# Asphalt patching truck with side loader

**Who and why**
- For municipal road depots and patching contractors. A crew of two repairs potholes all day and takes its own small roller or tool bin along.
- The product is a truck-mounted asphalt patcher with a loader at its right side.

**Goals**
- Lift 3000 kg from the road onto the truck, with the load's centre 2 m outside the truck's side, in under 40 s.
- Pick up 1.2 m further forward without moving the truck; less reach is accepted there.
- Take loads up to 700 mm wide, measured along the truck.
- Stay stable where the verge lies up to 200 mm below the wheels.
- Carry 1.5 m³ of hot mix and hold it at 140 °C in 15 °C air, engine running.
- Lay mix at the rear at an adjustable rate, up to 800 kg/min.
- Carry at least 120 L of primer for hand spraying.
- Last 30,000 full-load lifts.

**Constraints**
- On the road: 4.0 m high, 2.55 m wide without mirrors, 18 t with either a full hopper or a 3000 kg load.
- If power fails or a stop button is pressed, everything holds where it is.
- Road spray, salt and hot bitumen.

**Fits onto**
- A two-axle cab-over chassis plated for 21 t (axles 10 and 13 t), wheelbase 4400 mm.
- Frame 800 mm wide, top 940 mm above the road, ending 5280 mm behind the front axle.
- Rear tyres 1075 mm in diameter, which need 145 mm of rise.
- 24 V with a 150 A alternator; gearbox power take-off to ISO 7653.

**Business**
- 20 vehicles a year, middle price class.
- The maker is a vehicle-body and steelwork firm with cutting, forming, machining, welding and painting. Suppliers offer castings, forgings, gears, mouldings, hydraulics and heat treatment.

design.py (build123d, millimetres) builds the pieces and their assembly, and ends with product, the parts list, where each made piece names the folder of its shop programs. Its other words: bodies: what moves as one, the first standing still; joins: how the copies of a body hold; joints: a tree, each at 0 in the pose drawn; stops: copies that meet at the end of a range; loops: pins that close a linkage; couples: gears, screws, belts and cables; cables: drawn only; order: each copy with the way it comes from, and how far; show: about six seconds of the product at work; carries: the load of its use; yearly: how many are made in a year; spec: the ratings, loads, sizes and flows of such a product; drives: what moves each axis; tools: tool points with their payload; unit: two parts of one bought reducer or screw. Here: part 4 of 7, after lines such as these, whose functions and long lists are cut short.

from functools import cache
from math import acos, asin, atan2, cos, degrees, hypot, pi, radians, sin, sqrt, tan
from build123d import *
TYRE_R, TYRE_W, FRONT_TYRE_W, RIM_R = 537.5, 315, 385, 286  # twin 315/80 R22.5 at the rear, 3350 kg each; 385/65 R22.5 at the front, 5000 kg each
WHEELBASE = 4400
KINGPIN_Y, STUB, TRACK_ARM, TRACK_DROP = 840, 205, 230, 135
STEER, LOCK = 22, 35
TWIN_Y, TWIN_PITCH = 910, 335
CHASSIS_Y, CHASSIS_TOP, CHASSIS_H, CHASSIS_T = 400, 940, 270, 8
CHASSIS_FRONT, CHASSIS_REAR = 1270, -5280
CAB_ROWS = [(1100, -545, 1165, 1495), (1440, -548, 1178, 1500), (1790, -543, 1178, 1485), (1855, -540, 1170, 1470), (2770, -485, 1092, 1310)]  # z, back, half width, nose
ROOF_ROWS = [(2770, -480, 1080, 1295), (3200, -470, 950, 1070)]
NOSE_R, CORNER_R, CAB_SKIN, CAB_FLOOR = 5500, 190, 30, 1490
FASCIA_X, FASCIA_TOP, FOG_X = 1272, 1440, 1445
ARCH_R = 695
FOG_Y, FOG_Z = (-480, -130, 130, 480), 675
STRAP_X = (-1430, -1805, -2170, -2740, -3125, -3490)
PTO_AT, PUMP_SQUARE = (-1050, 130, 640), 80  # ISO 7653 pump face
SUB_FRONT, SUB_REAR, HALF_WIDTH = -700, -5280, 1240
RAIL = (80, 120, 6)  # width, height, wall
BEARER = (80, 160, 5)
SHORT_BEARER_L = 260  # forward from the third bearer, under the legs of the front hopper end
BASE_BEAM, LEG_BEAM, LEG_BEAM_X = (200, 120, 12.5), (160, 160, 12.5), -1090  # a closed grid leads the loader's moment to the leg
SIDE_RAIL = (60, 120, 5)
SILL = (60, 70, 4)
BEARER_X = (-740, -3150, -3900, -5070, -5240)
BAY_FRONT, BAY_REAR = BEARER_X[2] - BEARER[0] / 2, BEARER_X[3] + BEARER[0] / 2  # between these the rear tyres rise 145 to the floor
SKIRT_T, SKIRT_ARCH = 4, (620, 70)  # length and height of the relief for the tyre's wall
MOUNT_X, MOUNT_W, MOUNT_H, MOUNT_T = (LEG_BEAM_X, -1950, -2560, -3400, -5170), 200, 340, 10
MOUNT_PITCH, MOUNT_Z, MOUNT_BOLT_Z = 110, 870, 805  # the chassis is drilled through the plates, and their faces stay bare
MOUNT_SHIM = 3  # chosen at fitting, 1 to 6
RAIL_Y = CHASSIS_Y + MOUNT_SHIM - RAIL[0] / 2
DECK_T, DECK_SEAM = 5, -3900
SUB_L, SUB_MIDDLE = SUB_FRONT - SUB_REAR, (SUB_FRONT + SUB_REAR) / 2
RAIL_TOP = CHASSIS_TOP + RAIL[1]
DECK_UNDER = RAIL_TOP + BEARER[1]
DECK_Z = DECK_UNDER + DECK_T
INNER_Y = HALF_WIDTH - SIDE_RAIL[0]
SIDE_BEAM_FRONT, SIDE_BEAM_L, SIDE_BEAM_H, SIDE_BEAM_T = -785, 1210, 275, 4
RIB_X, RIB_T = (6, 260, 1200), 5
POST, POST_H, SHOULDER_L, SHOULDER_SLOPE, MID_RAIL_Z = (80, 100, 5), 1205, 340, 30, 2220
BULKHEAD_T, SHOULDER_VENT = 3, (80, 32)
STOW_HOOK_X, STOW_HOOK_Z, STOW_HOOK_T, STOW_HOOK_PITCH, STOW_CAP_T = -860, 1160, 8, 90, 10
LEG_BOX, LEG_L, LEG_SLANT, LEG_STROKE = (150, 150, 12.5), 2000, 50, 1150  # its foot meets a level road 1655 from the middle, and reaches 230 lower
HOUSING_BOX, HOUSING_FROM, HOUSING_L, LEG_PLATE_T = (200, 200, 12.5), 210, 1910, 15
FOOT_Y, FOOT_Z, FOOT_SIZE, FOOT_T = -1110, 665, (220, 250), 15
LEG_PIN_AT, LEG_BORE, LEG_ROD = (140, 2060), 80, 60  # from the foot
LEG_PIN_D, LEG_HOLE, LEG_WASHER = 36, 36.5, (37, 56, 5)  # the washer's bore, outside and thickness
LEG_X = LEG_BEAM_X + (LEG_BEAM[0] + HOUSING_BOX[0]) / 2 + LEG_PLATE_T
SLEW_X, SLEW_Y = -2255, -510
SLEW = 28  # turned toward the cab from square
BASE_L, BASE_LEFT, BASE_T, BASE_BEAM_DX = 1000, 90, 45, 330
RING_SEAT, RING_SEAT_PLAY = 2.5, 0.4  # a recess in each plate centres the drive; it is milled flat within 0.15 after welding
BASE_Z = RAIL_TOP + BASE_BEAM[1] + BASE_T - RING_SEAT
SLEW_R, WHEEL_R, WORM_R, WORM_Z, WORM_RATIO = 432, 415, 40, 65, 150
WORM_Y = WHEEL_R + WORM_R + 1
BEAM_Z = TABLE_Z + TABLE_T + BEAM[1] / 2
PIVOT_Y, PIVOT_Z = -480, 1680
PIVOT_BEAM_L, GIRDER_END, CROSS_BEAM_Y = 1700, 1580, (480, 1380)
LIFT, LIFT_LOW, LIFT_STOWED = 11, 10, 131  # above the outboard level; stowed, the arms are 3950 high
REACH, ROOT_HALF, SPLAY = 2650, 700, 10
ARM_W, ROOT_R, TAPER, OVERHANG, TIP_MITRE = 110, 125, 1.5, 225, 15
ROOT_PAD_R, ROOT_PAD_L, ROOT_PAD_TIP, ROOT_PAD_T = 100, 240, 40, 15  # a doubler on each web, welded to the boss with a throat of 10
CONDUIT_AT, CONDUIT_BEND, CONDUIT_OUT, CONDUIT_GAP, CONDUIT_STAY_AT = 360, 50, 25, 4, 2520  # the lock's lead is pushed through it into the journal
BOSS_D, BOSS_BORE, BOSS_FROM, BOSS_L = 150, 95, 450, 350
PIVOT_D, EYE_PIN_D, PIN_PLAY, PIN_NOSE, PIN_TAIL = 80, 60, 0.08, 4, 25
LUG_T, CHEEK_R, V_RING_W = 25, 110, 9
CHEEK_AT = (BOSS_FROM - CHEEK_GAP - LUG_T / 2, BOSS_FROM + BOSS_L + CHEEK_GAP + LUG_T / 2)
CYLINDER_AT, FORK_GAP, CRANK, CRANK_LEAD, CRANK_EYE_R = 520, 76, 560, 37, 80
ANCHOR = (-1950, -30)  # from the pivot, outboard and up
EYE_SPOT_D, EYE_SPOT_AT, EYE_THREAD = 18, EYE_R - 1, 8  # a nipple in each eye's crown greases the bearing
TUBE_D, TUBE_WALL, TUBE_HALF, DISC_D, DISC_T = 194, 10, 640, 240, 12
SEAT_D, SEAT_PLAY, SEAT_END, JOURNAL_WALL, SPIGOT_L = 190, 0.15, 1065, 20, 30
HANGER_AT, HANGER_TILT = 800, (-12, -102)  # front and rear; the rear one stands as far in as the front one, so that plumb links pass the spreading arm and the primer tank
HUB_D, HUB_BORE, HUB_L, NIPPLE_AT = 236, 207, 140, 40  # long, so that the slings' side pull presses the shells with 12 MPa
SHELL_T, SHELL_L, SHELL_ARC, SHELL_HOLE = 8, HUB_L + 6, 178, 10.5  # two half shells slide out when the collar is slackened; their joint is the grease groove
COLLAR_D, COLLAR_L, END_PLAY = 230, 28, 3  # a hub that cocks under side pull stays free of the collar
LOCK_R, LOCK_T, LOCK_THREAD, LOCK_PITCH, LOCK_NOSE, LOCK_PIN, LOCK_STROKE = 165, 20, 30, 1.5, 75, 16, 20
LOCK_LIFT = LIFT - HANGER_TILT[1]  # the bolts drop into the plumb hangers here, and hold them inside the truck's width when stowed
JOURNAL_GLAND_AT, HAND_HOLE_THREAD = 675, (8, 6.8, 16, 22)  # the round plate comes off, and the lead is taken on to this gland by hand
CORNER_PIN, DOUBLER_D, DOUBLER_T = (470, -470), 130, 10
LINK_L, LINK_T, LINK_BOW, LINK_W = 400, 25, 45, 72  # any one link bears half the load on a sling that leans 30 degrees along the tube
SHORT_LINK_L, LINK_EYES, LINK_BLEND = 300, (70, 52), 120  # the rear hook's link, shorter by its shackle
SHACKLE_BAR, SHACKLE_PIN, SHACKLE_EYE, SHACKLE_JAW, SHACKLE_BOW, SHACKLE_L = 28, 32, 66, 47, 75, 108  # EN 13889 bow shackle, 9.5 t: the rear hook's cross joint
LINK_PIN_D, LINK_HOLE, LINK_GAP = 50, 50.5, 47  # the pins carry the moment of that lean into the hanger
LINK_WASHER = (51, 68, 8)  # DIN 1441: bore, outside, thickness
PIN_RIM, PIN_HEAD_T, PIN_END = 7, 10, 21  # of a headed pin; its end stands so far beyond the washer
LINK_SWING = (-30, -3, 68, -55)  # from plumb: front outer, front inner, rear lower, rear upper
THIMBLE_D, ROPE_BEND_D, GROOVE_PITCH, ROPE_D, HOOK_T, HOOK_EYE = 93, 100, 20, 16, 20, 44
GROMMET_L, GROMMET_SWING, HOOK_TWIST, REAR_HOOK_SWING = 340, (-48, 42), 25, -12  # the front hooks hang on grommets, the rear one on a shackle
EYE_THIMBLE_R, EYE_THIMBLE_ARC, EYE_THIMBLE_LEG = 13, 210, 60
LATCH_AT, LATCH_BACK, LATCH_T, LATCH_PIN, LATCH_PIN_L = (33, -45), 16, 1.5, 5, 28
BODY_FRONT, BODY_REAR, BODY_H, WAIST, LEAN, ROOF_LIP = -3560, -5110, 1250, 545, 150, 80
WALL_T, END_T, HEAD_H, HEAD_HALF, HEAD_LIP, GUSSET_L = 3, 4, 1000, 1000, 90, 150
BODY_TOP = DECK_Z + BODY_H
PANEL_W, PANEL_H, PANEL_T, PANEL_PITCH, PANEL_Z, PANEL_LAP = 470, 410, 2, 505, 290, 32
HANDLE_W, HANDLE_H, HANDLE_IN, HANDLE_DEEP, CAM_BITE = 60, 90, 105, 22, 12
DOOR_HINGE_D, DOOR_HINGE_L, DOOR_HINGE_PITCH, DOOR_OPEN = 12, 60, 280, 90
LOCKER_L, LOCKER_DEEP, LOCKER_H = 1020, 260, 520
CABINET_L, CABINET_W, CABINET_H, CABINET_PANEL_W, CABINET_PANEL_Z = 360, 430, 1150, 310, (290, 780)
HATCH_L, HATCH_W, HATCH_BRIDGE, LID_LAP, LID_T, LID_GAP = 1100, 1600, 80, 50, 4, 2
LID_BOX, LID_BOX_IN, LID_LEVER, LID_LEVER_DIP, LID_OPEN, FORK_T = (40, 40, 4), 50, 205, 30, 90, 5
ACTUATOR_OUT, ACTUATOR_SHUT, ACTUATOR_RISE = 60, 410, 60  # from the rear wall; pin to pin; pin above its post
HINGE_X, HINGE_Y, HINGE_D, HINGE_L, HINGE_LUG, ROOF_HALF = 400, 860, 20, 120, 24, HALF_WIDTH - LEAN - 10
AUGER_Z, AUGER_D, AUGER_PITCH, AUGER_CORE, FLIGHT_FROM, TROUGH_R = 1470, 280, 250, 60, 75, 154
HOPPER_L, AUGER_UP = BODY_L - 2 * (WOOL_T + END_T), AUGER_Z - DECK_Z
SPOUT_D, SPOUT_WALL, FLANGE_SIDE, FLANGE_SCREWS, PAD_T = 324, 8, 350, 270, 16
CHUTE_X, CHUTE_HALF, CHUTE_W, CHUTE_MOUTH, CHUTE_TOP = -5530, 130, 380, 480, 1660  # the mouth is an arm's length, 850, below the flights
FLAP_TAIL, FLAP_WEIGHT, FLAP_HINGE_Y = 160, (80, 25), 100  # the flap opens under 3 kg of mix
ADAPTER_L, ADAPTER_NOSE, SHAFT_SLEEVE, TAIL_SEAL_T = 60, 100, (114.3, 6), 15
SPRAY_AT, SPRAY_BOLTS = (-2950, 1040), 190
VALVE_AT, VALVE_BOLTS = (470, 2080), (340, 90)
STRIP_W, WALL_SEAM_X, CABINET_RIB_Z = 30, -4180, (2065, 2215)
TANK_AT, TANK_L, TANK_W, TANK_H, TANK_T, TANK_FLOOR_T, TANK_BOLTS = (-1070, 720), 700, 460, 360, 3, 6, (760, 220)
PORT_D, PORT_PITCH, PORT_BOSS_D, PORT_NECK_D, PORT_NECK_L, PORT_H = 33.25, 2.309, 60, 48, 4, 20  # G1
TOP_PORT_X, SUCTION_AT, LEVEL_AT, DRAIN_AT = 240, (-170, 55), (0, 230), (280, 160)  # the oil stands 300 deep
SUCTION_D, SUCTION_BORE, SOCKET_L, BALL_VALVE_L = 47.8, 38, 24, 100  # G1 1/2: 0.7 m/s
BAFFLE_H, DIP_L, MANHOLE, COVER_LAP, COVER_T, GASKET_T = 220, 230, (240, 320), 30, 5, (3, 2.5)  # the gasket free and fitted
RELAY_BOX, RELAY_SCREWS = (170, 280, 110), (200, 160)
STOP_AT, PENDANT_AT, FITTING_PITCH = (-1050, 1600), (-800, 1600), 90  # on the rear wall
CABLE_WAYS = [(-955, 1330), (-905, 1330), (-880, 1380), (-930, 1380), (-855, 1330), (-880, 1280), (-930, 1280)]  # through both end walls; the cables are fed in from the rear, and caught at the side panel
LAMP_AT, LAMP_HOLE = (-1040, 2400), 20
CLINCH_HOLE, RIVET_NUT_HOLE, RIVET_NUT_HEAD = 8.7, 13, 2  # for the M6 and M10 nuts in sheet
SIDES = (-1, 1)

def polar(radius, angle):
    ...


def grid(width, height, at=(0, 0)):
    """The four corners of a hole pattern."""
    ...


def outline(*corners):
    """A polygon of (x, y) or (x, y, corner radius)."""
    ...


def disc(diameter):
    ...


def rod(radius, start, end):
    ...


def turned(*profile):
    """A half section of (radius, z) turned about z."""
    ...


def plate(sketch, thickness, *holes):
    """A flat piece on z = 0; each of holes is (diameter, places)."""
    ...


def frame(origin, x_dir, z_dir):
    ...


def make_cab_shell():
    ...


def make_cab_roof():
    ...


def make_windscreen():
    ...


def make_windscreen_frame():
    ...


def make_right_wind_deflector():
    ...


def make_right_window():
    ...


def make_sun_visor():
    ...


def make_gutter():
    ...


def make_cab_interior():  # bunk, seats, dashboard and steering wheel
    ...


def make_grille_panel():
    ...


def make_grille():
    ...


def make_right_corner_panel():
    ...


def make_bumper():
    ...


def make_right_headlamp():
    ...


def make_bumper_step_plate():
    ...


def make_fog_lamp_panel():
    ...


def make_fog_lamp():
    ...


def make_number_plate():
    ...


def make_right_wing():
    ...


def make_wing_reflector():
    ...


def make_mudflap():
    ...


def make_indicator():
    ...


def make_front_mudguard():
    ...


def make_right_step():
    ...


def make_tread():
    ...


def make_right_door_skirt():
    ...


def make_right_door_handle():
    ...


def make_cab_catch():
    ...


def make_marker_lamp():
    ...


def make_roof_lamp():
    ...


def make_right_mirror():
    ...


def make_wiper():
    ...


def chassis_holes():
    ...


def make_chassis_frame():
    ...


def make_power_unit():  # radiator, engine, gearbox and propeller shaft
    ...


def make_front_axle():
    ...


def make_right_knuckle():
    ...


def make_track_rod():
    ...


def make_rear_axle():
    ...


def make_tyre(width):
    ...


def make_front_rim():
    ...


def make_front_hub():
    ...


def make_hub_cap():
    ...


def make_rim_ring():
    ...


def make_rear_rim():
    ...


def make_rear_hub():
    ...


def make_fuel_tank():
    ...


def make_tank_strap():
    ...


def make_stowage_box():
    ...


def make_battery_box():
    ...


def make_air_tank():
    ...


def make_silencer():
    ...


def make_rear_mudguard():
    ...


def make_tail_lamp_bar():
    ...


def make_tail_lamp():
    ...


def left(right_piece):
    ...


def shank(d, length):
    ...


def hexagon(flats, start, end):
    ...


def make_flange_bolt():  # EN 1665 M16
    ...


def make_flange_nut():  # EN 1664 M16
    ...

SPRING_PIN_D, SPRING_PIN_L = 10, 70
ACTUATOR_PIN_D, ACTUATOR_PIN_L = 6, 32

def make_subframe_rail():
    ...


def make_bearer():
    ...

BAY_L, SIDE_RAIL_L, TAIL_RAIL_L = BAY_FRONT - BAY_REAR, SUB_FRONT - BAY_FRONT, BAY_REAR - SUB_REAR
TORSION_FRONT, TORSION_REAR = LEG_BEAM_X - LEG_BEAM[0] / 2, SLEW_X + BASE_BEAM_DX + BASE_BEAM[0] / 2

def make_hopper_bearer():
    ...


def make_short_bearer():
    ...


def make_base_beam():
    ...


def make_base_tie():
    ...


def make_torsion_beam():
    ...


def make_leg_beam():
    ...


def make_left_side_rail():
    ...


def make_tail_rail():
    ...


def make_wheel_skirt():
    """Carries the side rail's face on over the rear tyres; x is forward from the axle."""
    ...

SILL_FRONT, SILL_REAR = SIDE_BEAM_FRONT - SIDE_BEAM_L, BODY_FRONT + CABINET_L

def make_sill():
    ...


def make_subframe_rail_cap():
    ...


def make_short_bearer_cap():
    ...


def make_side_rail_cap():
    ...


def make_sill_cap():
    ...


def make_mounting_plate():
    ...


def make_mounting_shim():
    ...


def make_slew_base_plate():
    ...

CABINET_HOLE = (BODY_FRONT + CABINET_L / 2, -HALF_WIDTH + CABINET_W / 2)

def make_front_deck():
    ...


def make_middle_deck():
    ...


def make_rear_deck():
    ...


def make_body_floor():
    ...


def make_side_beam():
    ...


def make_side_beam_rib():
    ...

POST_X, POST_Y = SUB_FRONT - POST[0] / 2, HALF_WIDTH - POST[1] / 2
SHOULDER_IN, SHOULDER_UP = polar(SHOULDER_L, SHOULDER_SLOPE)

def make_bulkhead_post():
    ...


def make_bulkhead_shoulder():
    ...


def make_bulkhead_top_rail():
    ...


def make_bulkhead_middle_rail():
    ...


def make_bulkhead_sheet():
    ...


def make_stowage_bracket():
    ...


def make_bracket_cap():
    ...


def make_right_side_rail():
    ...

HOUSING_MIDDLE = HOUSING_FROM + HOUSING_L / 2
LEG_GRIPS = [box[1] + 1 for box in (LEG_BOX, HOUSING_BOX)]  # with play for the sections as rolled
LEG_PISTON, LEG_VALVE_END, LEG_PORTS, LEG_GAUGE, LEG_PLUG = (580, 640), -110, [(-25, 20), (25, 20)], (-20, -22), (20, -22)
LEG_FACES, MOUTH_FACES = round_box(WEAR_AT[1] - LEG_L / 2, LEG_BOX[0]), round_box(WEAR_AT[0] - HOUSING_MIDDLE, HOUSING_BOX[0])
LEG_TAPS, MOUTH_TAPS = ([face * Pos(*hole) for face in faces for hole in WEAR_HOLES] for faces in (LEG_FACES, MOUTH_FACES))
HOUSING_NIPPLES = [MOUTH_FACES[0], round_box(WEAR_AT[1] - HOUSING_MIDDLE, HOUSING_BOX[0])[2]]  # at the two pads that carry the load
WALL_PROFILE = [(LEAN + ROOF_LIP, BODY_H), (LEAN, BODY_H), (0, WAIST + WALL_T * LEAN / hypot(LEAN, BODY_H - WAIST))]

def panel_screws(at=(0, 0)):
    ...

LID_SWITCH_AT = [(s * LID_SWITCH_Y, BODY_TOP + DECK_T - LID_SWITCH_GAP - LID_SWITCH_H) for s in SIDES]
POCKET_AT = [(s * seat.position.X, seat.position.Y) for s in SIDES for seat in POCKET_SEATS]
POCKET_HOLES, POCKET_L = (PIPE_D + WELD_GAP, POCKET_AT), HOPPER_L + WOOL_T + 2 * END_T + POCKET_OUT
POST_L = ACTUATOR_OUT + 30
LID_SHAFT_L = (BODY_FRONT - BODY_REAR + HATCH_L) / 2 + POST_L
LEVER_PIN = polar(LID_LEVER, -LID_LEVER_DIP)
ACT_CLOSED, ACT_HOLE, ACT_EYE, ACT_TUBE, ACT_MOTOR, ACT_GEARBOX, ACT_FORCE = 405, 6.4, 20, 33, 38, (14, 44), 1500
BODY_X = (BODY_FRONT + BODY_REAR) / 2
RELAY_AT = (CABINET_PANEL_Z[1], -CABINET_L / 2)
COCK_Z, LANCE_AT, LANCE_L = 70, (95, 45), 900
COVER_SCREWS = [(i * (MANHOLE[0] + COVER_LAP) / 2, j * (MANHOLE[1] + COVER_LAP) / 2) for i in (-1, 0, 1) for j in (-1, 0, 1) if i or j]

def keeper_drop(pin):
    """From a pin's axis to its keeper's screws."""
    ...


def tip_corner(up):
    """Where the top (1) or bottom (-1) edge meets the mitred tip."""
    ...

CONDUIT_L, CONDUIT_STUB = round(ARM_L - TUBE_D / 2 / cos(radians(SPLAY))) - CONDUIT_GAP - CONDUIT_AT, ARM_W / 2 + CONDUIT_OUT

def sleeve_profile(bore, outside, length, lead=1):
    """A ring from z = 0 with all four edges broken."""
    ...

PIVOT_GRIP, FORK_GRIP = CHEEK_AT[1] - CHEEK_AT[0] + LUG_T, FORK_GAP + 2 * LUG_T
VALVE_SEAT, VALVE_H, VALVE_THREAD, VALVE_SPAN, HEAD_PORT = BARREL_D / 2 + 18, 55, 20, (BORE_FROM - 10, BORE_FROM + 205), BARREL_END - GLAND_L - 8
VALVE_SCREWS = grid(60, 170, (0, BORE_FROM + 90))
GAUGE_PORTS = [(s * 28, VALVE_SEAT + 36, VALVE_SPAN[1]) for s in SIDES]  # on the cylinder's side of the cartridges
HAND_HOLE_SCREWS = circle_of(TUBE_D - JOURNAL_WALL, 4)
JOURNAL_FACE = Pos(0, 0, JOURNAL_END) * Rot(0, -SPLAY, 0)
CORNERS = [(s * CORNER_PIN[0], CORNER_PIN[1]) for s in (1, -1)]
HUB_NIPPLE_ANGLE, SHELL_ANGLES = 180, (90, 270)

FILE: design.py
def make_lock_bolt():
    r, tip = LOCK_PIN / 2, -LOCK_NOSE - 2 - LOCK_STROKE
    return turned((0, tip), (r - 1.5, tip), (r, tip + 3), (r, 10), (11.8, 10), (11.8, 40), (0, 40))


SET_SCREW_ANGLES = (0, 90)


def make_collar():
    with BuildPart() as collar:
        add(turned(*sleeve_profile(SEAT_D, COLLAR_D, COLLAR_L)))
        for angle in SET_SCREW_ANGLES:
            add(rod(6, (0, 0, COLLAR_L / 2), (*polar(COLLAR_D, angle), COLLAR_L / 2)), mode=Mode.SUBTRACT)
    return collar.part


def make_hanger_lug():
    return plate(disc(DOUBLER_D), DOUBLER_T, (LINK_HOLE, [(0, 0)]))


def make_link_plate(length):
    with BuildSketch() as shape:
        with BuildLine() as spine:
            ThreePointArc((0, 0), (LINK_BOW * length / LINK_L, -length * 0.55), (0, -length))
        SlotArc(spine.line.edge(), LINK_W)
        Circle(LINK_EYES[0])
        with Locations((0, -length)):
            Circle(LINK_EYES[1])
        fillet(shape.vertices().filter_by(lambda v: -length + 5 < v.Y < -5), LINK_BLEND)
    return plate(shape.sketch, LINK_T, (LINK_HOLE, [(0, 0), (0, -length)]))


SHACKLE_CROWN, SHACKLE_HALF = SHACKLE_L + SHACKLE_PIN / 2, SHACKLE_JAW / 2 + SHACKLE_BAR
SPLIT_PIN_D, SPLIT_PIN_L, SPLIT_PIN_AT = 6.3, 50, 2 * SHACKLE_HALF + 24  # ISO 1234, just behind the nut


def make_shackle_bow():  # z is its bolt's axis, y is up
    r, leg, centre = (SHACKLE_BOW + SHACKLE_BAR) / 2, (SHACKLE_JAW + SHACKLE_BAR) / 2, SHACKLE_CROWN - SHACKLE_BOW / 2
    lean = degrees(asin(r / hypot(leg, centre)) - atan2(leg, centre))
    side, drop = polar(r, lean)
    with BuildPart() as bow:
        with BuildLine(Plane.YZ) as path:
            Line((0, -leg), (centre - drop, -side))
            ThreePointArc((centre - drop, -side), (centre + r, 0), (centre - drop, side))
            Line((centre - drop, side), (0, leg))
        with BuildSketch(Plane((0, 0, -leg), z_dir=(0, *polar(1, -lean)))):
            Circle(SHACKLE_BAR / 2)
        sweep(path=path.line)
        for s in SIDES:
            add(rod(SHACKLE_EYE / 2, (0, 0, s * SHACKLE_JAW / 2), (0, 0, s * SHACKLE_HALF)))
            add(rod(SHACKLE_EYE / 2 - 3, (0, 0, s * SHACKLE_HALF), (0, 0, s * (SHACKLE_HALF + 10))), mode=Mode.SUBTRACT)  # spot face
        Hole(SHACKLE_PIN / 2 + 0.2)
    return bow.part


def make_shackle_bolt():
    with BuildPart() as bolt:
        add(shank(SHACKLE_PIN, 2 * SHACKLE_HALF + 35))
        add(hexagon(46, 0, 18))
        add(rod(SPLIT_PIN_D / 2, (0, -SHACKLE_PIN, -SPLIT_PIN_AT), (0, SHACKLE_PIN, -SPLIT_PIN_AT)), mode=Mode.SUBTRACT)
    return bolt.part


def make_shackle_split_pin():  # its eye is drawn solid and its legs straight
    with BuildPart() as pin:
        add(shank(SPLIT_PIN_D, SPLIT_PIN_L))
        add(rod(6, (0, -2.5, 4.5), (0, 2.5, 4.5)))
    return pin.part


def make_shackle_nut():
    with BuildPart() as nut:
        add(hexagon(46, 0, 20))
        Hole(SHACKLE_PIN / 2)
    return nut.part


LINK_GRIP = LINK_GAP + 2 * LINK_T
LINK_STACK, LEG_STACKS = LINK_GRIP + LINK_WASHER[2], [grip + LEG_WASHER[2] for grip in LEG_GRIPS]  # from a pin's head to the back of its washer
CROSS_HOLE = SPRING_PIN_D / 2 + 0.5  # beyond the washer


def headed_profile(diameter, stack):
    r, head, end = diameter / 2, diameter / 2 + PIN_RIM, stack + PIN_END
    return [(r - 2, end), (r, end - 3), (r, 0), (head, 0), (head, 1 - PIN_HEAD_T), (head - 1, -PIN_HEAD_T)]


def headed_pin(diameter, stack):
    with BuildPart() as pin:
        add(turned((0, stack + PIN_END), *headed_profile(diameter, stack), (0, -PIN_HEAD_T)))
        add(rod(SPRING_PIN_D / 2, (0, -diameter, stack + CROSS_HOLE), (0, diameter, stack + CROSS_HOLE)), mode=Mode.SUBTRACT)
    return pin.part


def make_link_pin():
    return headed_pin(LINK_PIN_D, LINK_STACK)


def make_lower_leg_pin():
    return headed_pin(LEG_PIN_D, LEG_STACKS[0])


def make_upper_leg_pin():
    return headed_pin(LEG_PIN_D, LEG_STACKS[1])


THIMBLE_L, GROOVE_R = LINK_GAP - 1, ROPE_D / 2 + 0.5


def make_thimble():
    with BuildPart() as thimble:
        add(turned(*sleeve_profile(LINK_HOLE, THIMBLE_D, THIMBLE_L)))
        with Locations(*[(0, 0, (THIMBLE_L + s * GROOVE_PITCH) / 2) for s in SIDES]):
            Torus(ROPE_BEND_D / 2, GROOVE_R, mode=Mode.SUBTRACT)
    return thimble.part


HOOK_BUSH_SIZE = (LINK_HOLE, LINK_PIN_D + 7, THIMBLE_L)


def make_hook_bush():
    return turned(*sleeve_profile(*HOOK_BUSH_SIZE, lead=0.5))


HOOK_POINT, HOOK_NECK = ((78, -135), (62, -225)), ((44, -55), (-32, -222))  # the throat's two edges, from the top


def make_plate_hook():
    throat = [(*HOOK_POINT[0], 10), (*HOOK_POINT[1], 28), (*HOOK_NECK[1], 28), (*HOOK_NECK[0], 80)]
    shape = outline((-44, 46, 40), (-40, -70, 80), (-92, -195, 60), (-50, -300, 50), (65, -300, 50), (112, -205, 60), (104, -135, 10), *throat, (44, 46, 40))
    return plate(shape, HOOK_T, (HOOK_EYE, [(0, 0)]), (LATCH_PIN, [LATCH_AT]))


LATCH_L, LATCH_W = 112, HOOK_T + 1


def latch_angle(edge, side):
    """Where the latch points when a corner of its end, side from its middle line, lies on an edge of the throat."""
    along = (Vector(edge[1]) - Vector(edge[0])).normalized()
    apart = along.cross(Vector(edge[0]) - Vector(LATCH_AT)).Z
    return degrees(atan2(along.Y, along.X) + asin(apart / hypot(LATCH_L, side)) - atan2(side, LATCH_L))


LATCH_SHUT, LATCH_OPEN = latch_angle(HOOK_POINT, LATCH_BACK), latch_angle(HOOK_NECK, LATCH_BACK - LATCH_T)


def make_hook_latch():  # a channel that straddles the hook's neck; its spring is left out
    with BuildPart() as latch:
        extrude(outline((-8, -8, 6), (15, -8), (LATCH_L - 5, LATCH_BACK - 6), (LATCH_L, LATCH_BACK - LATCH_T), (LATCH_L, LATCH_BACK), (-8, LATCH_BACK, 6)), LATCH_W / 2 + LATCH_T, both=True)
        extrude(outline((-10, -10), (LATCH_L, -10), (LATCH_L, LATCH_BACK - LATCH_T), (25, LATCH_BACK - LATCH_T), (25, 20), (-10, 20)), LATCH_W / 2, both=True, mode=Mode.SUBTRACT)
        Hole(LATCH_PIN / 2 + 0.1)
    return latch.part


def thimble_line():
    """The rope's way round a thimble whose crown looks along x."""
    with BuildLine() as line:
        crown = CenterArc((0, 0), ROPE_BEND_D / 2, -EYE_THIMBLE_ARC / 2, EYE_THIMBLE_ARC)
        Line(crown @ 0 - (crown % 0) * EYE_THIMBLE_LEG, crown @ 0)
        Line(crown @ 1, crown @ 1 + (crown % 1) * EYE_THIMBLE_LEG)
    return line.wire()


def make_eye_thimble():
    with BuildPart() as thimble:
        with BuildSketch(Plane.XZ) as section:
            with Locations((ROPE_BEND_D / 2, 0)):
                Circle(EYE_THIMBLE_R)
                Circle(GROOVE_R, mode=Mode.SUBTRACT)
            Rectangle(ROPE_BEND_D, ROPE_BEND_D, mode=Mode.INTERSECT)
        ends = [Rot(0, 0, s * EYE_THIMBLE_ARC / 2) * section.sketch for s in SIDES]
        revolve(ends[0], Axis.Z, EYE_THIMBLE_ARC)
        for s, end in zip(SIDES, ends):
            extrude(end, EYE_THIMBLE_LEG, dir=polar(1, s * (EYE_THIMBLE_ARC / 2 + 90)))
    return thimble.part


# ================================================================ where the copies stand
UP, DOWN, AHEAD, ASTERN, LEFT, RIGHT = (0, 0, 1), (0, 0, -1), (1, 0, 0), (-1, 0, 0), (0, 1, 0), (0, -1, 0)


def facing(origin, normal):
    """z along a level normal, y up."""
    return frame(origin, Vector(UP).cross(Vector(normal)), normal)


def toward(z, way):
    """At z, looking along +z or -z; y stays."""
    return Pos(0, 0, z) * Rot(0, 0 if way > 0 else 180, 0)


def on(places, spots, z=0):
    return [place * Pos(*spot, z) for place in places for spot in spots]


def copies(piece, places):
    return [place * piece for place in places]


def point(place, *at):
    return [round(v, 3) for v in (place * Pos(*(at or (0, 0, 0)))).position]


def way(place, *direction):
    return [round(v, 6) for v in (place * Pos(*(direction or UP))).position - place.position]


# truck
KNUCKLES = [Pos(0, s * KINGPIN_Y, TYRE_R) * Rot(0, 0, STEER) for s in SIDES]
FRONT_WHEELS = [k * facing((0, s * STUB, 0), (0, s, 0)) for k, s in zip(KNUCKLES, SIDES)]
REAR_WHEELS = [facing((-WHEELBASE, s * TWIN_Y, TYRE_R), (0, s, 0)) for s in SIDES]
REAR_TYRES = [w * Pos(0, 0, s * TWIN_PITCH / 2) for w in REAR_WHEELS for s in SIDES]
TRACK_PINS = [point(k, -TRACK_ARM, 0, -TRACK_DROP) for k in KNUCKLES]
ROOF_LEAN = degrees(atan2(ROOF_ROWS[0][2] - ROOF_ROWS[1][2], ROOF_ROWS[1][0] - ROOF_ROWS[0][0]))
WIPERS = [Pos(sum(row[3] for row in CAB_ROWS[2:4]) / 2 + 0.5 - y * y / (2 * NOSE_R), y, sum(row[0] for row in CAB_ROWS[2:4]) / 2) * Rot(0, 0, degrees(asin(y / NOSE_R)) - 2.5) * Rot(0, -10, 0) * facing((0, 0, 0), AHEAD) for y in (-80, 800)]

# subframe, deck and bulkhead
MOUNTS = [facing((x, s * (CHASSIS_Y + MOUNT_SHIM), MOUNT_BOLT_Z), (0, s, 0)) for s in SIDES for x in MOUNT_X]
MOUNT_BOLTS = [facing((x, s * (CHASSIS_Y - CHASSIS_T), z), (0, -s, 0)) for s in SIDES for x, z in chassis_holes()]
SIDE_BEAMS = [Pos(SIDE_BEAM_FRONT - SIDE_BEAM_L / 2, s * INNER_Y, DECK_Z) * Rot(0, 0, 90 + 90 * s) for s in SIDES]
RIBS = [b * facing((SIDE_BEAM_L / 2 - x, -SIDE_BEAM_T, SIDE_BEAM_T), ASTERN) for b in SIDE_BEAMS for x in RIB_X]
POSTS = [frame((POST_X, s * POST_Y, DECK_Z + POST_H / 2), UP, (0, -s, 0)) for s in SIDES]
SHOULDERS = [frame((POST_X, s * (POST_Y - SHOULDER_IN / 2), DECK_Z + POST_H + SHOULDER_UP / 2), (0, -s * SHOULDER_IN, SHOULDER_UP), (0, -s * SHOULDER_UP, -SHOULDER_IN)) for s in SIDES]
STOW_HOOK = facing((STOW_HOOK_X, -HALF_WIDTH - RIVET_NUT_HEAD, STOW_HOOK_Z), (0, -1, 0))
LAMP = facing((SUB_FRONT - POST[0], *LAMP_AT), AHEAD)
BASE_LEVEL, RAIL_LINES = RAIL_TOP + BASE_BEAM[1] / 2, [Pos(0, s * (INNER_Y + SIDE_RAIL[0] / 2), DECK_UNDER - SIDE_RAIL[1] / 2) for s in SIDES]
SUB_ENDS = [facing((SUB_FRONT, 0, 0), AHEAD), facing((SUB_REAR, 0, 0), ASTERN)]
RAIL_CAPS = [Pos(0, s * RAIL_Y, RAIL_TOP - RAIL[1] / 2) * end for s in SIDES for end in SUB_ENDS]
SHORT_BEARERS = [Pos(BEARER_X[2] + (BEARER[0] + SHORT_BEARER_L) / 2, s * RAIL_Y, RAIL_TOP + BEARER[1] / 2) for s in SIDES]
SIDE_RAIL_CAPS = [line * end for line in RAIL_LINES for end in SUB_ENDS]
SIDE_RAIL_CAPS += [line * facing((x, s * (SIDE_RAIL[2] / 2 - SKIRT_T), 0), out) for s, line in zip(SIDES, RAIL_LINES) for x, out in ((BAY_FRONT, ASTERN), (BAY_REAR, AHEAD))]  # beside the wheel skirts

# stabiliser leg
LEG = frame((LEG_X, FOOT_Y, FOOT_Z), (0, *polar(1, LEG_SLANT)), (0, *polar(1, LEG_SLANT + 90)))
LEG_RAM = LEG * frame((LEG_PIN_AT[1], 0, 0), UP, ASTERN)
LEG_PINS = [LEG * Pos(x, 0) * toward(grip / 2, -1) for x, grip in zip(LEG_PIN_AT, LEG_GRIPS)]
LEG_BAR, HOUSING = LEG * Pos(LEG_L / 2, 0), LEG * Pos(HOUSING_MIDDLE, 0)
WEAR_PADS = [LEG_BAR * face for face in LEG_FACES] + [HOUSING * face * toward(-HOUSING_BOX[2], -1) for face in MOUTH_FACES]
PAD_SCREWS, MOUTH_SCREWS, LEG_NIPPLES = [LEG_BAR * tap for tap in LEG_TAPS], [HOUSING * tap for tap in MOUTH_TAPS], [HOUSING * tap for tap in HOUSING_NIPPLES]

# body
SLOPES = [Pos(BODY_X, 0, DECK_Z) * Rot(0, 0, 90 - 90 * s) for s in SIDES]
POCKETS = [facing((BODY_X + HOPPER_L / 2, y, DECK_Z + z), ASTERN) * Rot(0, 0, 45 if y < 0 else 135) for y, z in POCKET_AT]  # x runs up the slope
HEATERS = on(POCKETS, [(0, 0)], POCKET_L)
WALL_GLANDS = [facing((x, *at), heading) for x, heading in ((BODY_FRONT, AHEAD), (BODY_REAR, ASTERN)) for at in CABLE_WAYS]
WALL_MIDDLE, WALL_RISE = (Vector(WALL_PROFILE[1]) + Vector(WALL_PROFILE[2])) / 2, Vector(WALL_PROFILE[1]) - Vector(WALL_PROFILE[2])
WALL_SEAMS = [frame((WALL_SEAM_X, s * (HALF_WIDTH - WALL_MIDDLE.X), DECK_Z + WALL_MIDDLE.Y), AHEAD, (0, s * WALL_RISE.Y, WALL_RISE.X)) for s in SIDES]
BEARING_PLATE = facing((CHUTE_X - CHUTE_HALF - PAD_T, 0, AUGER_Z), ASTERN)
TAIL_SEAL = BEARING_PLATE * Pos(0, 0, PAD_T)
AUGER_BEARING = TAIL_SEAL * Pos(0, 0, TAIL_SEAL_T)
ADAPTER = facing((BODY_FRONT + 20, 0, AUGER_Z), AHEAD)
AUGER_MOTOR = ADAPTER * Pos(0, 0, ADAPTER_L)
AUGER = facing((BODY_FRONT - END_T, 0, AUGER_Z), ASTERN) * Rot(0, 0, 180)
FLAP = Pos(CHUTE_X - CHUTE_HALF - HINGE_D / 2, 0, CHUTE_MOUTH)
FLAP_HINGES = [FLAP * frame((0, s * FLAP_HINGE_Y, HINGE_D / 2 - LID_T), ASTERN, (0, s, 0)) for s in SIDES]
VALVE = facing((BODY_FRONT + 20, *VALVE_AT), AHEAD)
LID = Pos(BODY_X, 0, BODY_TOP + DECK_T)
HINGES = [LID * frame((end * HINGE_X, s * HINGE_Y, HINGE_D / 2), (0, -s, 0), (end, 0, 0)) for s in SIDES for end in SIDES]  # opposed, so that the lids are captive
LEVERS = [frame((BODY_REAR - ACTUATOR_OUT, s * HINGE_Y, BODY_TOP + DECK_T + HINGE_D / 2), (0, -s, 0), (-s, 0, 0)) for s in SIDES]
PUSH_RODS = [lever * Pos(*LEVER_PIN) * Rot(0, 0, LID_OPEN / 2 - LID_LEVER_DIP) * Rot(-90, 0, 180) for lever in LEVERS]  # along the chord of the lever's swing
ACTUATORS = on(PUSH_RODS, [(0, 0)], -ACTUATOR_SHUT)
ACTUATOR_FEET = [facing(a.position, ASTERN) for a in ACTUATORS]
LID_TUBE_CAPS = [LID * facing((x, s * (HINGE_Y - LID_BOX_IN), LID_T + LID_BOX[1] / 2), out) for s in SIDES for x, out in ((HATCH_L / 2, AHEAD), (HATCH_L / 2 - LID_SHAFT_L, ASTERN))]
LID_TUBE_CAPS += on(ACTUATOR_FEET, [(0, -ACTUATOR_RISE)], POST_L - ACTUATOR_OUT)
ACTUATOR_FORK = [s * (ACT_EYE + 1 + FORK_T) / 2 - FORK_T / 2 for s in SIDES]
ACTUATOR_PINS = [facing(eye.position, ASTERN) * Pos(0, 0, ACTUATOR_PIN_L / 2) for eye in ACTUATORS + PUSH_RODS]
SIDE_WALLS = [frame((BODY_X, s * HALF_WIDTH, DECK_Z + PANEL_Z), AHEAD, (0, s, 0)) for s in SIDES]
SIDE_PANELS = on(SIDE_WALLS, [(PANEL_PITCH, 0)])
LOCKERS = on(SIDE_WALLS, [(-PANEL_PITCH, 0), (0, 0)])
LINERS = [Pos(BODY_REAR + END_T + LOCKER_L / 2, s * (HALF_WIDTH - WALL_T), DECK_Z) * Rot(0, 0, 90 + 90 * s) for s in SIDES]
CABINET_PANELS = [facing((CABINET_HOLE[0], -HALF_WIDTH, DECK_Z + z), RIGHT) for z in CABINET_PANEL_Z]
DOORS = [(place, PANEL_W) for place in LOCKERS] + [(place, CABINET_PANEL_W) for place in CABINET_PANELS]  # all are hinged at the front
HANDLES = [place * Pos(HANDLE_IN - width / 2, 0, PANEL_T) for place, width in DOORS]
DOOR_HINGES = [place * frame((width / 2 + DOOR_HINGE_D / 2 + 2, s * DOOR_HINGE_PITCH / 2, DOOR_HINGE_D / 2), ASTERN, LEFT) for place, width in DOORS for s in SIDES]
PANEL_SCREWS = on(SIDE_PANELS, panel_screws(), PANEL_T)
SPRAY = Pos(*SPRAY_AT, DECK_Z)
LANCE = SPRAY * facing((LANCE_L - 150, *LANCE_AT), ASTERN)
RELAYS = facing((CABINET_HOLE[0], CABINET_W - WALL_T - HALF_WIDTH, DECK_Z + RELAY_AT[0]), (0, -1, 0))
STOP, PENDANT, *LID_SWITCHES = (facing((BODY_REAR, *at), ASTERN) for at in (STOP_AT, PENDANT_AT, *LID_SWITCH_AT))
FOOT_HOLES = [(s * FITTING_PITCH / 2, 0) for s in SIDES]
FITTING_SCREWS = on([STOP, PENDANT, LAMP], FOOT_HOLES, 4) + on([RELAYS], grid(*RELAY_SCREWS), 4) + on(LID_SWITCHES, FOOT_HOLES, 4)
TANK = Pos(*TANK_AT, DECK_Z + TANK_FLOOR_T) * Rot(0, 0, 90)
TANK_ENDS = [TANK * facing((s * TANK_L / 2, 0, 0), (s, 0, 0)) for s in SIDES]
PORTS = [TANK * Pos(s * TOP_PORT_X, 0, TANK_H) for s in SIDES] + [TANK_ENDS[1] * Pos(*LEVEL_AT, TANK_T), TANK * Pos(*DRAIN_AT) * toward(-TANK_FLOOR_T, -1)]
BREATHER, FILTER, LEVEL_SWITCH, DRAIN = on(PORTS, [(0, 0)], PORT_H)
SOCKET = TANK_ENDS[0] * Pos(*SUCTION_AT, TANK_T)
SHUT_OFF = SOCKET * Pos(0, 0, SOCKET_L)
TANK_COVER = TANK * Pos(0, 0, TANK_H + GASKET_T[1])
TANK_COVER_SCREWS = on([TANK_COVER], COVER_SCREWS, COVER_T)
CLINCHED = [(sheet, screw * toward(-grip, -1)) for sheet, screws, grip in (
    ("Lower side wall-1", PANEL_SCREWS[:4], PANEL_T + WALL_T), ("Lower side wall-2", PANEL_SCREWS[4:], PANEL_T + WALL_T), ("Rear wall-1", FITTING_SCREWS[:4] + FITTING_SCREWS[10:], 4 + END_T),
    ("Bulkhead sheet-1", FITTING_SCREWS[4:6], 4 + BULKHEAD_T), ("Side cabinet-1", FITTING_SCREWS[6:10], 4 + WALL_T), ("Oil tank shell-1", TANK_COVER_SCREWS, COVER_T + GASKET_T[1] + TANK_T)) for screw in screws]
PUMP = facing(PTO_AT, ASTERN)

# turntable; PIVOT has x outboard, y up and z along the swing axis, toward the truck's rear
SLEW_BASE = Pos(SLEW_X, SLEW_Y, BASE_Z)
WORM = SLEW_BASE * Pos(0, WORM_Y, WORM_Z) * Rot(0, 90, 0)
TABLE = Pos(SLEW_X, SLEW_Y, 0) * Rot(0, 0, SLEW)
BEAM_CAPS = [TABLE * facing((s * PIVOT_BEAM_L / 2, PIVOT_Y, BEAM_Z), (s, 0, 0)) for s in SIDES] + [TABLE * facing((-s * CYLINDER_AT, GIRDER_END, BEAM_Z), LEFT) for s in SIDES]
PIVOT = TABLE * facing((0, PIVOT_Y, PIVOT_Z), ASTERN)
FORK = [s * CYLINDER_AT + side * (FORK_GAP + LUG_T) / 2 - LUG_T / 2 for s in SIDES for side in (-s, s)]  # inner, outer

# arms
ARMS = PIVOT * Rot(0, 0, LIFT)
ARM = [ARMS * Pos(0, 0, s * ROOT_HALF) * Rot(0, -s * SPLAY, 0) for s in SIDES]
TIP = (Vector(tip_corner(1)) + Vector(tip_corner(-1))) / 2
BOSSES = [ARMS * Rot(90 - 90 * s, 0, 0) * Pos(0, 0, BOSS_FROM) for s in SIDES]
BUSHES = [b * end for b in BOSSES for end in (Pos(), Pos(0, 0, BOSS_L) * Rot(180, 0, 0))]
ROOT_PAD_Z = (ARM_W + ROOT_PAD_T) / 2
ROOT_PADS = [a * Pos(out * ROOT_PAD_Z * tan(radians(SPLAY)), 0, s * out * ROOT_PAD_Z - ROOT_PAD_T / 2) for a, s in zip(ARM, SIDES) for out in SIDES]  # inner, outer
CONDUITS = [a * Pos(CONDUIT_AT, 0) * Rot(90 + 90 * s, 0, 0) for a, s in zip(ARM, SIDES)]
ARM_GLANDS = on(CONDUITS, [(0, 0)], CONDUIT_STUB)
CRANKS = ARMS * Rot(0, 0, CRANK_LEAD)
TUBE = ARMS * Pos(REACH, 0, 0)
JOURNALS = [TUBE * Rot(90 - 90 * s, 0, 0) for s in SIDES]
ROUND_PLATES = [journal * JOURNAL_FACE for journal in JOURNALS]
ROUND_PLATE_SCREWS = on(ROUND_PLATES, HAND_HOLE_SCREWS, DISC_T)
RAM = Vector(polar(CRANK, LIFT + CRANK_LEAD)) - Vector(ANCHOR)
BARRELS = [PIVOT * frame((*ANCHOR, s * CYLINDER_AT), DOWN, RAM) for s in SIDES]
RODS = [b * Pos(0, 0, RAM.length) for b in BARRELS]
HOLDING_SCREWS = [b * Pos(x, VALVE_SEAT + VALVE_H, z) * Rot(-90, 0, 0) for b in BARRELS for x, z in VALVE_SCREWS]

SENSORS = [b * Pos(*port) for b in BARRELS for port in GAUGE_PORTS] + [LEG_RAM * Pos(*LEG_GAUGE) * toward(LEG_VALVE_END, -1)]
EYES = [e * Rot(0, 90, 0) for e in BARRELS + RODS]
EYE_NIPPLES = [e * toward(s * EYE_SPOT_AT, s) for s, ends in zip(SIDES, (BARRELS, RODS)) for e in ends]
PIVOT_PINS = [PIVOT * toward(s * (CHEEK_AT[1] + LUG_T / 2), s) for s in SIDES]
CYLINDER_PINS = [at * toward(s * (CYLINDER_AT - FORK_GRIP / 2), -s) for at in (PIVOT * Pos(*ANCHOR), CRANKS * Pos(CRANK, 0) * Rot(0, 0, -90)) for s in SIDES]
KEEPERS = on(PIVOT_PINS, [(0, -keeper_drop(PIVOT_D))]) + on(CYLINDER_PINS, [(0, -keeper_drop(EYE_PIN_D))])

# hangers and rigging; LEVEL has x outboard and y up
LEVEL = TUBE * Rot(0, 0, -LIFT)
HANGERS = [LEVEL * Pos(0, 0, s * HANGER_AT) * Rot(0, 0, tilt) for s, tilt in zip(SIDES, HANGER_TILT)]
SHELLS = [h * frame((0, 0, 0), UP, polar(-1, angle - SHELL_ARC / 2)) for h in HANGERS for angle in SHELL_ANGLES]
HUB_NIPPLES, SHELL_SCREWS = ([h * Rot(0, 0, angle) * Pos(HUB_D / 2, 0, NIPPLE_AT) * Rot(0, 90, 0) for h in HANGERS for angle in angles] for angles in ([HUB_NIPPLE_ANGLE], SHELL_ANGLES))
COLLARS = [LEVEL * toward(s * (HANGER_AT + (SHELL_L + END_PLAY) / 2), s) for s in SIDES]
THRUST_COLLARS = [TUBE * Rot(0, 0, -LOCK_LIFT) * toward(s * (HANGER_AT - (SHELL_L + END_PLAY) / 2), -s) for s in SIDES]
LOCKS = on(THRUST_COLLARS, [(0, -LOCK_R)], LOCK_T)
LOCK_DRAWN = (LOCK_STROKE, 0)
JOURNAL_GLANDS = [TUBE * Pos((SEAT_PLAY - SEAT_D) / 2, 0, s * JOURNAL_GLAND_AT) * Rot(0, -90, 0) for s in SIDES]
SET_SCREWS = [c * Rot(0, 0, angle) * Pos((SEAT_D - SEAT_PLAY) / 2 + 20, 0, COLLAR_L / 2) * Rot(0, 90, 0) for c in COLLARS for angle in SET_SCREW_ANGLES]
CORNER_PINS = on(HANGERS, CORNERS)
LINKS = [c * Rot(0, 0, swing - HANGER_TILT[k // 2]) for k, (c, swing) in enumerate(zip(CORNER_PINS, LINK_SWING))]
LINK_PLATES = [link * Pos(0, 0, s * (LINK_GAP + LINK_T) / 2) * toward(0, bow) * Pos(0, 0, -LINK_T / 2) for link, bow in zip(LINKS, (-1, 1, -1, -1)) for s in SIDES]
LINK_LENGTHS = (LINK_L, LINK_L, LINK_L, SHORT_LINK_L)
LINK_PINS = [link * Pos(0, y) * toward(SIDES[k // 2] * LINK_GRIP / 2, -SIDES[k // 2]) for k, link in enumerate(LINKS) for y in (0, -LINK_LENGTHS[k])]  # heads toward the arm
LOWER_PINS = [link * Pos(0, -length) for link, length in zip(LINKS, LINK_LENGTHS)]
SHACKLE = LOWER_PINS[3] * Rot(0, 0, REAR_HOOK_SWING - LINK_SWING[3]) * Pos(0, HOOK_BUSH_SIZE[1] / 2 + 0.1 - SHACKLE_CROWN) * Rot(0, 90, 0)
WASHER_BACKS = on(LINK_PINS, [(0, 0)], LINK_STACK) + [pin * Pos(0, 0, stack) for pin, stack in zip(LEG_PINS, LEG_STACKS)]
AXIS, OUTBOARD = Vector(way(LEVEL)), Vector(way(LEVEL, 1, 0, 0))


def level(x, y, z):
    return (LEVEL * Pos(x, y, z)).position


def groove(link, side):
    return (LOWER_PINS[link] * Pos(0, 0, side * GROOVE_PITCH / 2)).position


# two hooks hang at the front, the third is hooked on the front basket sling, the fourth carries the rear slings
HOOKS = [Pos(groove(k, 1) + OUTBOARD * polar(GROMMET_L, swing)[1] - Vector(UP) * polar(GROMMET_L, swing)[0] + AXIS * 25) * facing((0, 0, 0), OUTBOARD * -1) * Rot(0, -HOOK_TWIST, 0) for k, swing in enumerate(GROMMET_SWING)]
HOOKS += [LEVEL * Pos(225, -1215, -510) * Rot(0, 90 - HOOK_TWIST, 0) * Rot(0, 0, 12), SHACKLE * Pos(0, (SHACKLE_PIN - HOOK_EYE) / 2 + 0.1)]
IN_EYE, IN_BOWL = HOOK_EYE / 2 - EYE_THIMBLE_R - 1.6, ((10, -207), (37, -208))  # where a rope lies in a hook
HOOK_FERRULES = [level(-20, -735, -135), level(-690, -240, 680), level(-870, -280, 720)]


def in_hook(k, x, y, side, aim):
    """A thimble that bears at (x, y) of a hook from above (1) or below (-1); its legs point to aim."""
    centre, axis = Vector(point(HOOKS[k], x, y + side * ROPE_BEND_D / 2, 0)), Vector(way(HOOKS[k], *AHEAD))
    return frame(centre, axis.cross(centre - aim).cross(axis), axis)


EYE_THIMBLES = [in_hook(k, 0, IN_EYE, 1, aim) for k, aim in enumerate((groove(0, 1), groove(1, 1), HOOK_FERRULES[0]))] + [in_hook(3, *at, -1, aim) for at, aim in zip(IN_BOWL, HOOK_FERRULES[1:])]

if __name__ == "__main__":
    assembly = Compound(children=[
        make_chassis_frame(),  # Chassis frame-1
        make_power_unit(),  # Truck engine and gearbox-1
        make_front_axle(),  # Front axle-1
        make_rear_axle(),  # Rear axle-1
        KNUCKLES[0] * make_right_knuckle(),  # Right knuckle-1
        KNUCKLES[1] * left(make_right_knuckle()),  # Left knuckle-1
        Pos((Vector(TRACK_PINS[0]) + Vector(TRACK_PINS[1])) / 2) * make_track_rod(),  # Track rod-1
        *copies(make_tyre(FRONT_TYRE_W), FRONT_WHEELS),  # Front tyre
        *copies(make_tyre(TYRE_W), REAR_TYRES),  # Tyre
        *copies(make_front_rim(), FRONT_WHEELS),  # Front rim
        *copies(make_front_hub(), FRONT_WHEELS),  # Front hub
        *copies(make_hub_cap(), on(FRONT_WHEELS, [(0, 0)], 160)),  # Hub cap
        *copies(make_rim_ring(), FRONT_WHEELS),  # Rim ring
        *copies(make_rear_rim(), REAR_WHEELS),  # Rear rim
        *copies(make_rear_hub(), REAR_WHEELS),  # Rear hub
        make_cab_shell(),  # Cab shell-1
        make_cab_roof(),  # Cab roof-1
        make_cab_interior(),  # Cab interior-1
        make_windscreen(),  # Windscreen-1
        make_windscreen_frame(),  # Windscreen frame-1
        make_right_wind_deflector(),  # Right wind deflector-1
        left(make_right_wind_deflector()),  # Left wind deflector-1
        make_right_window(),  # Right window-1
        left(make_right_window()),  # Left window-1
        make_sun_visor(),  # Sun visor-1
        make_gutter(),  # Roof gutter-1
        make_grille_panel(),  # Grille panel-1
        make_grille(),  # Grille-1
        make_right_corner_panel(),  # Right corner panel-1
        left(make_right_corner_panel()),  # Left corner panel-1
        make_bumper(),  # Front bumper-1
        make_bumper_step_plate(),  # Bumper step plate-1
        make_right_headlamp(),  # Right headlamp-1
        left(make_right_headlamp()),  # Left headlamp-1
        make_fog_lamp_panel(),  # Fog lamp panel-1
        *copies(make_fog_lamp(), [Pos(FOG_X + 40, y, FOG_Z) for y in FOG_Y]),  # Fog lamp
        make_number_plate(),  # Number plate-1
        make_right_wing(),  # Right wheel arch-1
        left(make_right_wing()),  # Left wheel arch-1
        *copies(make_front_mudguard(), [Pos(0, s * (1130 + CHASSIS_Y) / 2, 0) for s in SIDES]),  # Front mudguard
        *copies(make_mudflap(), [Pos(-ARCH_R - 12, s * 1030, TYRE_R) for s in SIDES]),  # Mudflap
        *copies(make_wing_reflector(), [Pos(-610, s * 1237, 994) for s in SIDES]),  # Wing reflector
        *copies(make_indicator(), [facing((1185, s * 1205, 1027), (0, s, 0)) for s in SIDES]),  # Indicator
        make_right_step(),  # Right step-1
        left(make_right_step()),  # Left step-1
        *copies(make_tread(), [Pos(940, s * 1120, z) for s in SIDES for z in (345, 665)]),  # Step tread
        make_right_door_skirt(),  # Right door skirt-1
        left(make_right_door_skirt()),  # Left door skirt-1
        Pos(365, -1170, 1690) * make_right_door_handle(),  # Right door handle-1
        Pos(365, 1170, 1690) * left(make_right_door_handle()),  # Left door handle-1
        *copies(make_cab_catch(), [facing((-505, s * 1135, 1895), (-1, s, 0)) * Rot(-6, 0, 0) for s in SIDES]),  # Cab catch
        *copies(make_marker_lamp(), [facing((530, s * 1235, 1085), (0, s, 0)) for s in SIDES]),  # Marker lamp
        *copies(make_roof_lamp(), [facing((755, s * 1015, 2985), (0, s, 0)) * Rot(-ROOF_LEAN, 0, 0) for s in SIDES]),  # Roof lamp
        make_right_mirror(),  # Right mirror-1
        left(make_right_mirror()),  # Left mirror-1
        *copies(make_wiper(), WIPERS),  # Screen wiper
        make_fuel_tank(),  # Fuel tank-1
        *copies(make_tank_strap(), [Pos(x, 0, 0) for x in STRAP_X]),  # Tank strap
        make_stowage_box(),  # Stowage box-1
        make_battery_box(),  # Battery box-1
        make_air_tank(),  # Air tank-1
        make_silencer(),  # Silencer-1
        *copies(make_rear_mudguard(), [Pos(0, s * (TWIN_Y - 60), 0) for s in SIDES]),  # Rear mudguard
        make_tail_lamp_bar(),  # Tail lamp bar-1
        *copies(make_tail_lamp(), [Pos(CHASSIS_REAR - 50, s * 980, 1025) for s in SIDES]),  # Tail lamp

        *copies(make_subframe_rail(), [Pos(SUB_MIDDLE, s * RAIL_Y, RAIL_TOP - RAIL[1] / 2) for s in SIDES]),  # Subframe rail
        *copies(make_bearer(), [Pos(x, 0, RAIL_TOP + BEARER[1] / 2) * Rot(0, 0, 90) for x in BEARER_X]),  # Bearer
        *copies(make_hopper_bearer(), [Pos(BAY_FRONT - BAY_L / 2, s * RAIL_Y, RAIL_TOP + BEARER[1] / 2) for s in SIDES]),  # Hopper bearer
        *copies(make_short_bearer(), SHORT_BEARERS),  # Short bearer
        *copies(make_short_bearer_cap(), [b * facing((SHORT_BEARER_L / 2, 0, 0), AHEAD) for b in SHORT_BEARERS]),  # Short bearer cap
        *copies(make_base_beam(), [Pos(SLEW_X + s * BASE_BEAM_DX, 0, BASE_LEVEL) * Rot(0, 0, 90) for s in SIDES]),  # Base beam
        *copies(make_base_tie(), [Pos(SLEW_X, SLEW_Y + s * BASE_BEAM_DX, BASE_LEVEL) for s in SIDES]),  # Base tie
        *copies(make_torsion_beam(), [Pos((TORSION_FRONT + TORSION_REAR) / 2, SLEW_Y + k * BASE_BEAM_DX, BASE_LEVEL) for k in (-1, 0, 1)]),  # Torsion beam
        Pos(LEG_BEAM_X, 0, RAIL_TOP + LEG_BEAM[1] / 2) * Rot(0, 0, 90) * make_leg_beam(),  # Leg beam-1
        RAIL_LINES[0] * Pos(SUB_FRONT - SIDE_RAIL_L / 2, 0) * make_right_side_rail(),  # Right side rail-1
        RAIL_LINES[1] * Pos(SUB_FRONT - SIDE_RAIL_L / 2, 0) * make_left_side_rail(),  # Left side rail-1
        *copies(make_tail_rail(), on(RAIL_LINES, [(SUB_REAR + TAIL_RAIL_L / 2, 0)])),  # Tail rail
        *copies(make_wheel_skirt(), [facing((-WHEELBASE, s * (HALF_WIDTH - SKIRT_T / 2) + SKIRT_T / 2, DECK_UNDER - SIDE_RAIL[1]), RIGHT) for s in SIDES]),  # Wheel skirt
        *copies(make_mounting_plate(), MOUNTS),  # Mounting plate
        *copies(make_mounting_shim(), on(MOUNTS, [(0, 0)], -MOUNT_SHIM)),  # Mounting shim
        *copies(make_flange_bolt(), MOUNT_BOLTS),  # Mounting bolt
        *copies(make_flange_nut(), [b * toward(-CHASSIS_T - MOUNT_SHIM - MOUNT_T, -1) for b in MOUNT_BOLTS]),  # Mounting nut
        SLEW_BASE * Pos(0, 0, RING_SEAT - BASE_T) * make_slew_base_plate(),  # Slew base plate-1
        Pos(0, 0, DECK_UNDER) * make_front_deck(),  # Front deck-1
        Pos(SLEW_X, 0, DECK_UNDER) * make_middle_deck(),  # Middle deck-1
        Pos(0, 0, DECK_UNDER) * make_rear_deck(),  # Rear deck-1
        Pos(0, 0, DECK_UNDER) * make_body_floor(),  # Body floor-1
        *copies(make_side_beam(), SIDE_BEAMS),  # Side beam
        *copies(make_side_beam_rib(), RIBS),  # Side beam rib
        *copies(make_sill(), [Pos((SILL_FRONT + SILL_REAR) / 2, s * (INNER_Y + SILL[0] / 2), DECK_Z + SILL[1] / 2) for s in SIDES]),  # Sill
        *copies(make_subframe_rail_cap(), RAIL_CAPS),  # Subframe rail cap
        *copies(make_side_rail_cap(), SIDE_RAIL_CAPS),  # Side rail cap
        facing((SILL_REAR, INNER_Y + SILL[0] / 2, DECK_Z + SILL[1] / 2), ASTERN) * make_sill_cap(),  # Sill cap-1
        *copies(make_bulkhead_post(), POSTS),  # Bulkhead post
        *copies(make_bulkhead_shoulder(), SHOULDERS),  # Bulkhead shoulder
        frame((POST_X, 0, DECK_Z + POST_H + SHOULDER_UP), (0, 1, 0), DOWN) * make_bulkhead_top_rail(),  # Bulkhead top rail-1
        frame((POST_X, 0, MID_RAIL_Z), (0, 1, 0), DOWN) * make_bulkhead_middle_rail(),  # Bulkhead middle rail-1
        facing((SUB_FRONT - POST[0] - BULKHEAD_T, 0, DECK_Z), AHEAD) * make_bulkhead_sheet(),  # Bulkhead sheet-1
        STOW_HOOK * make_stowage_bracket(),  # Stowage bracket-1
        STOW_HOOK * Pos(0, 0, STOW_HOOK_T) * make_bracket_cap(),  # Bracket cap-1
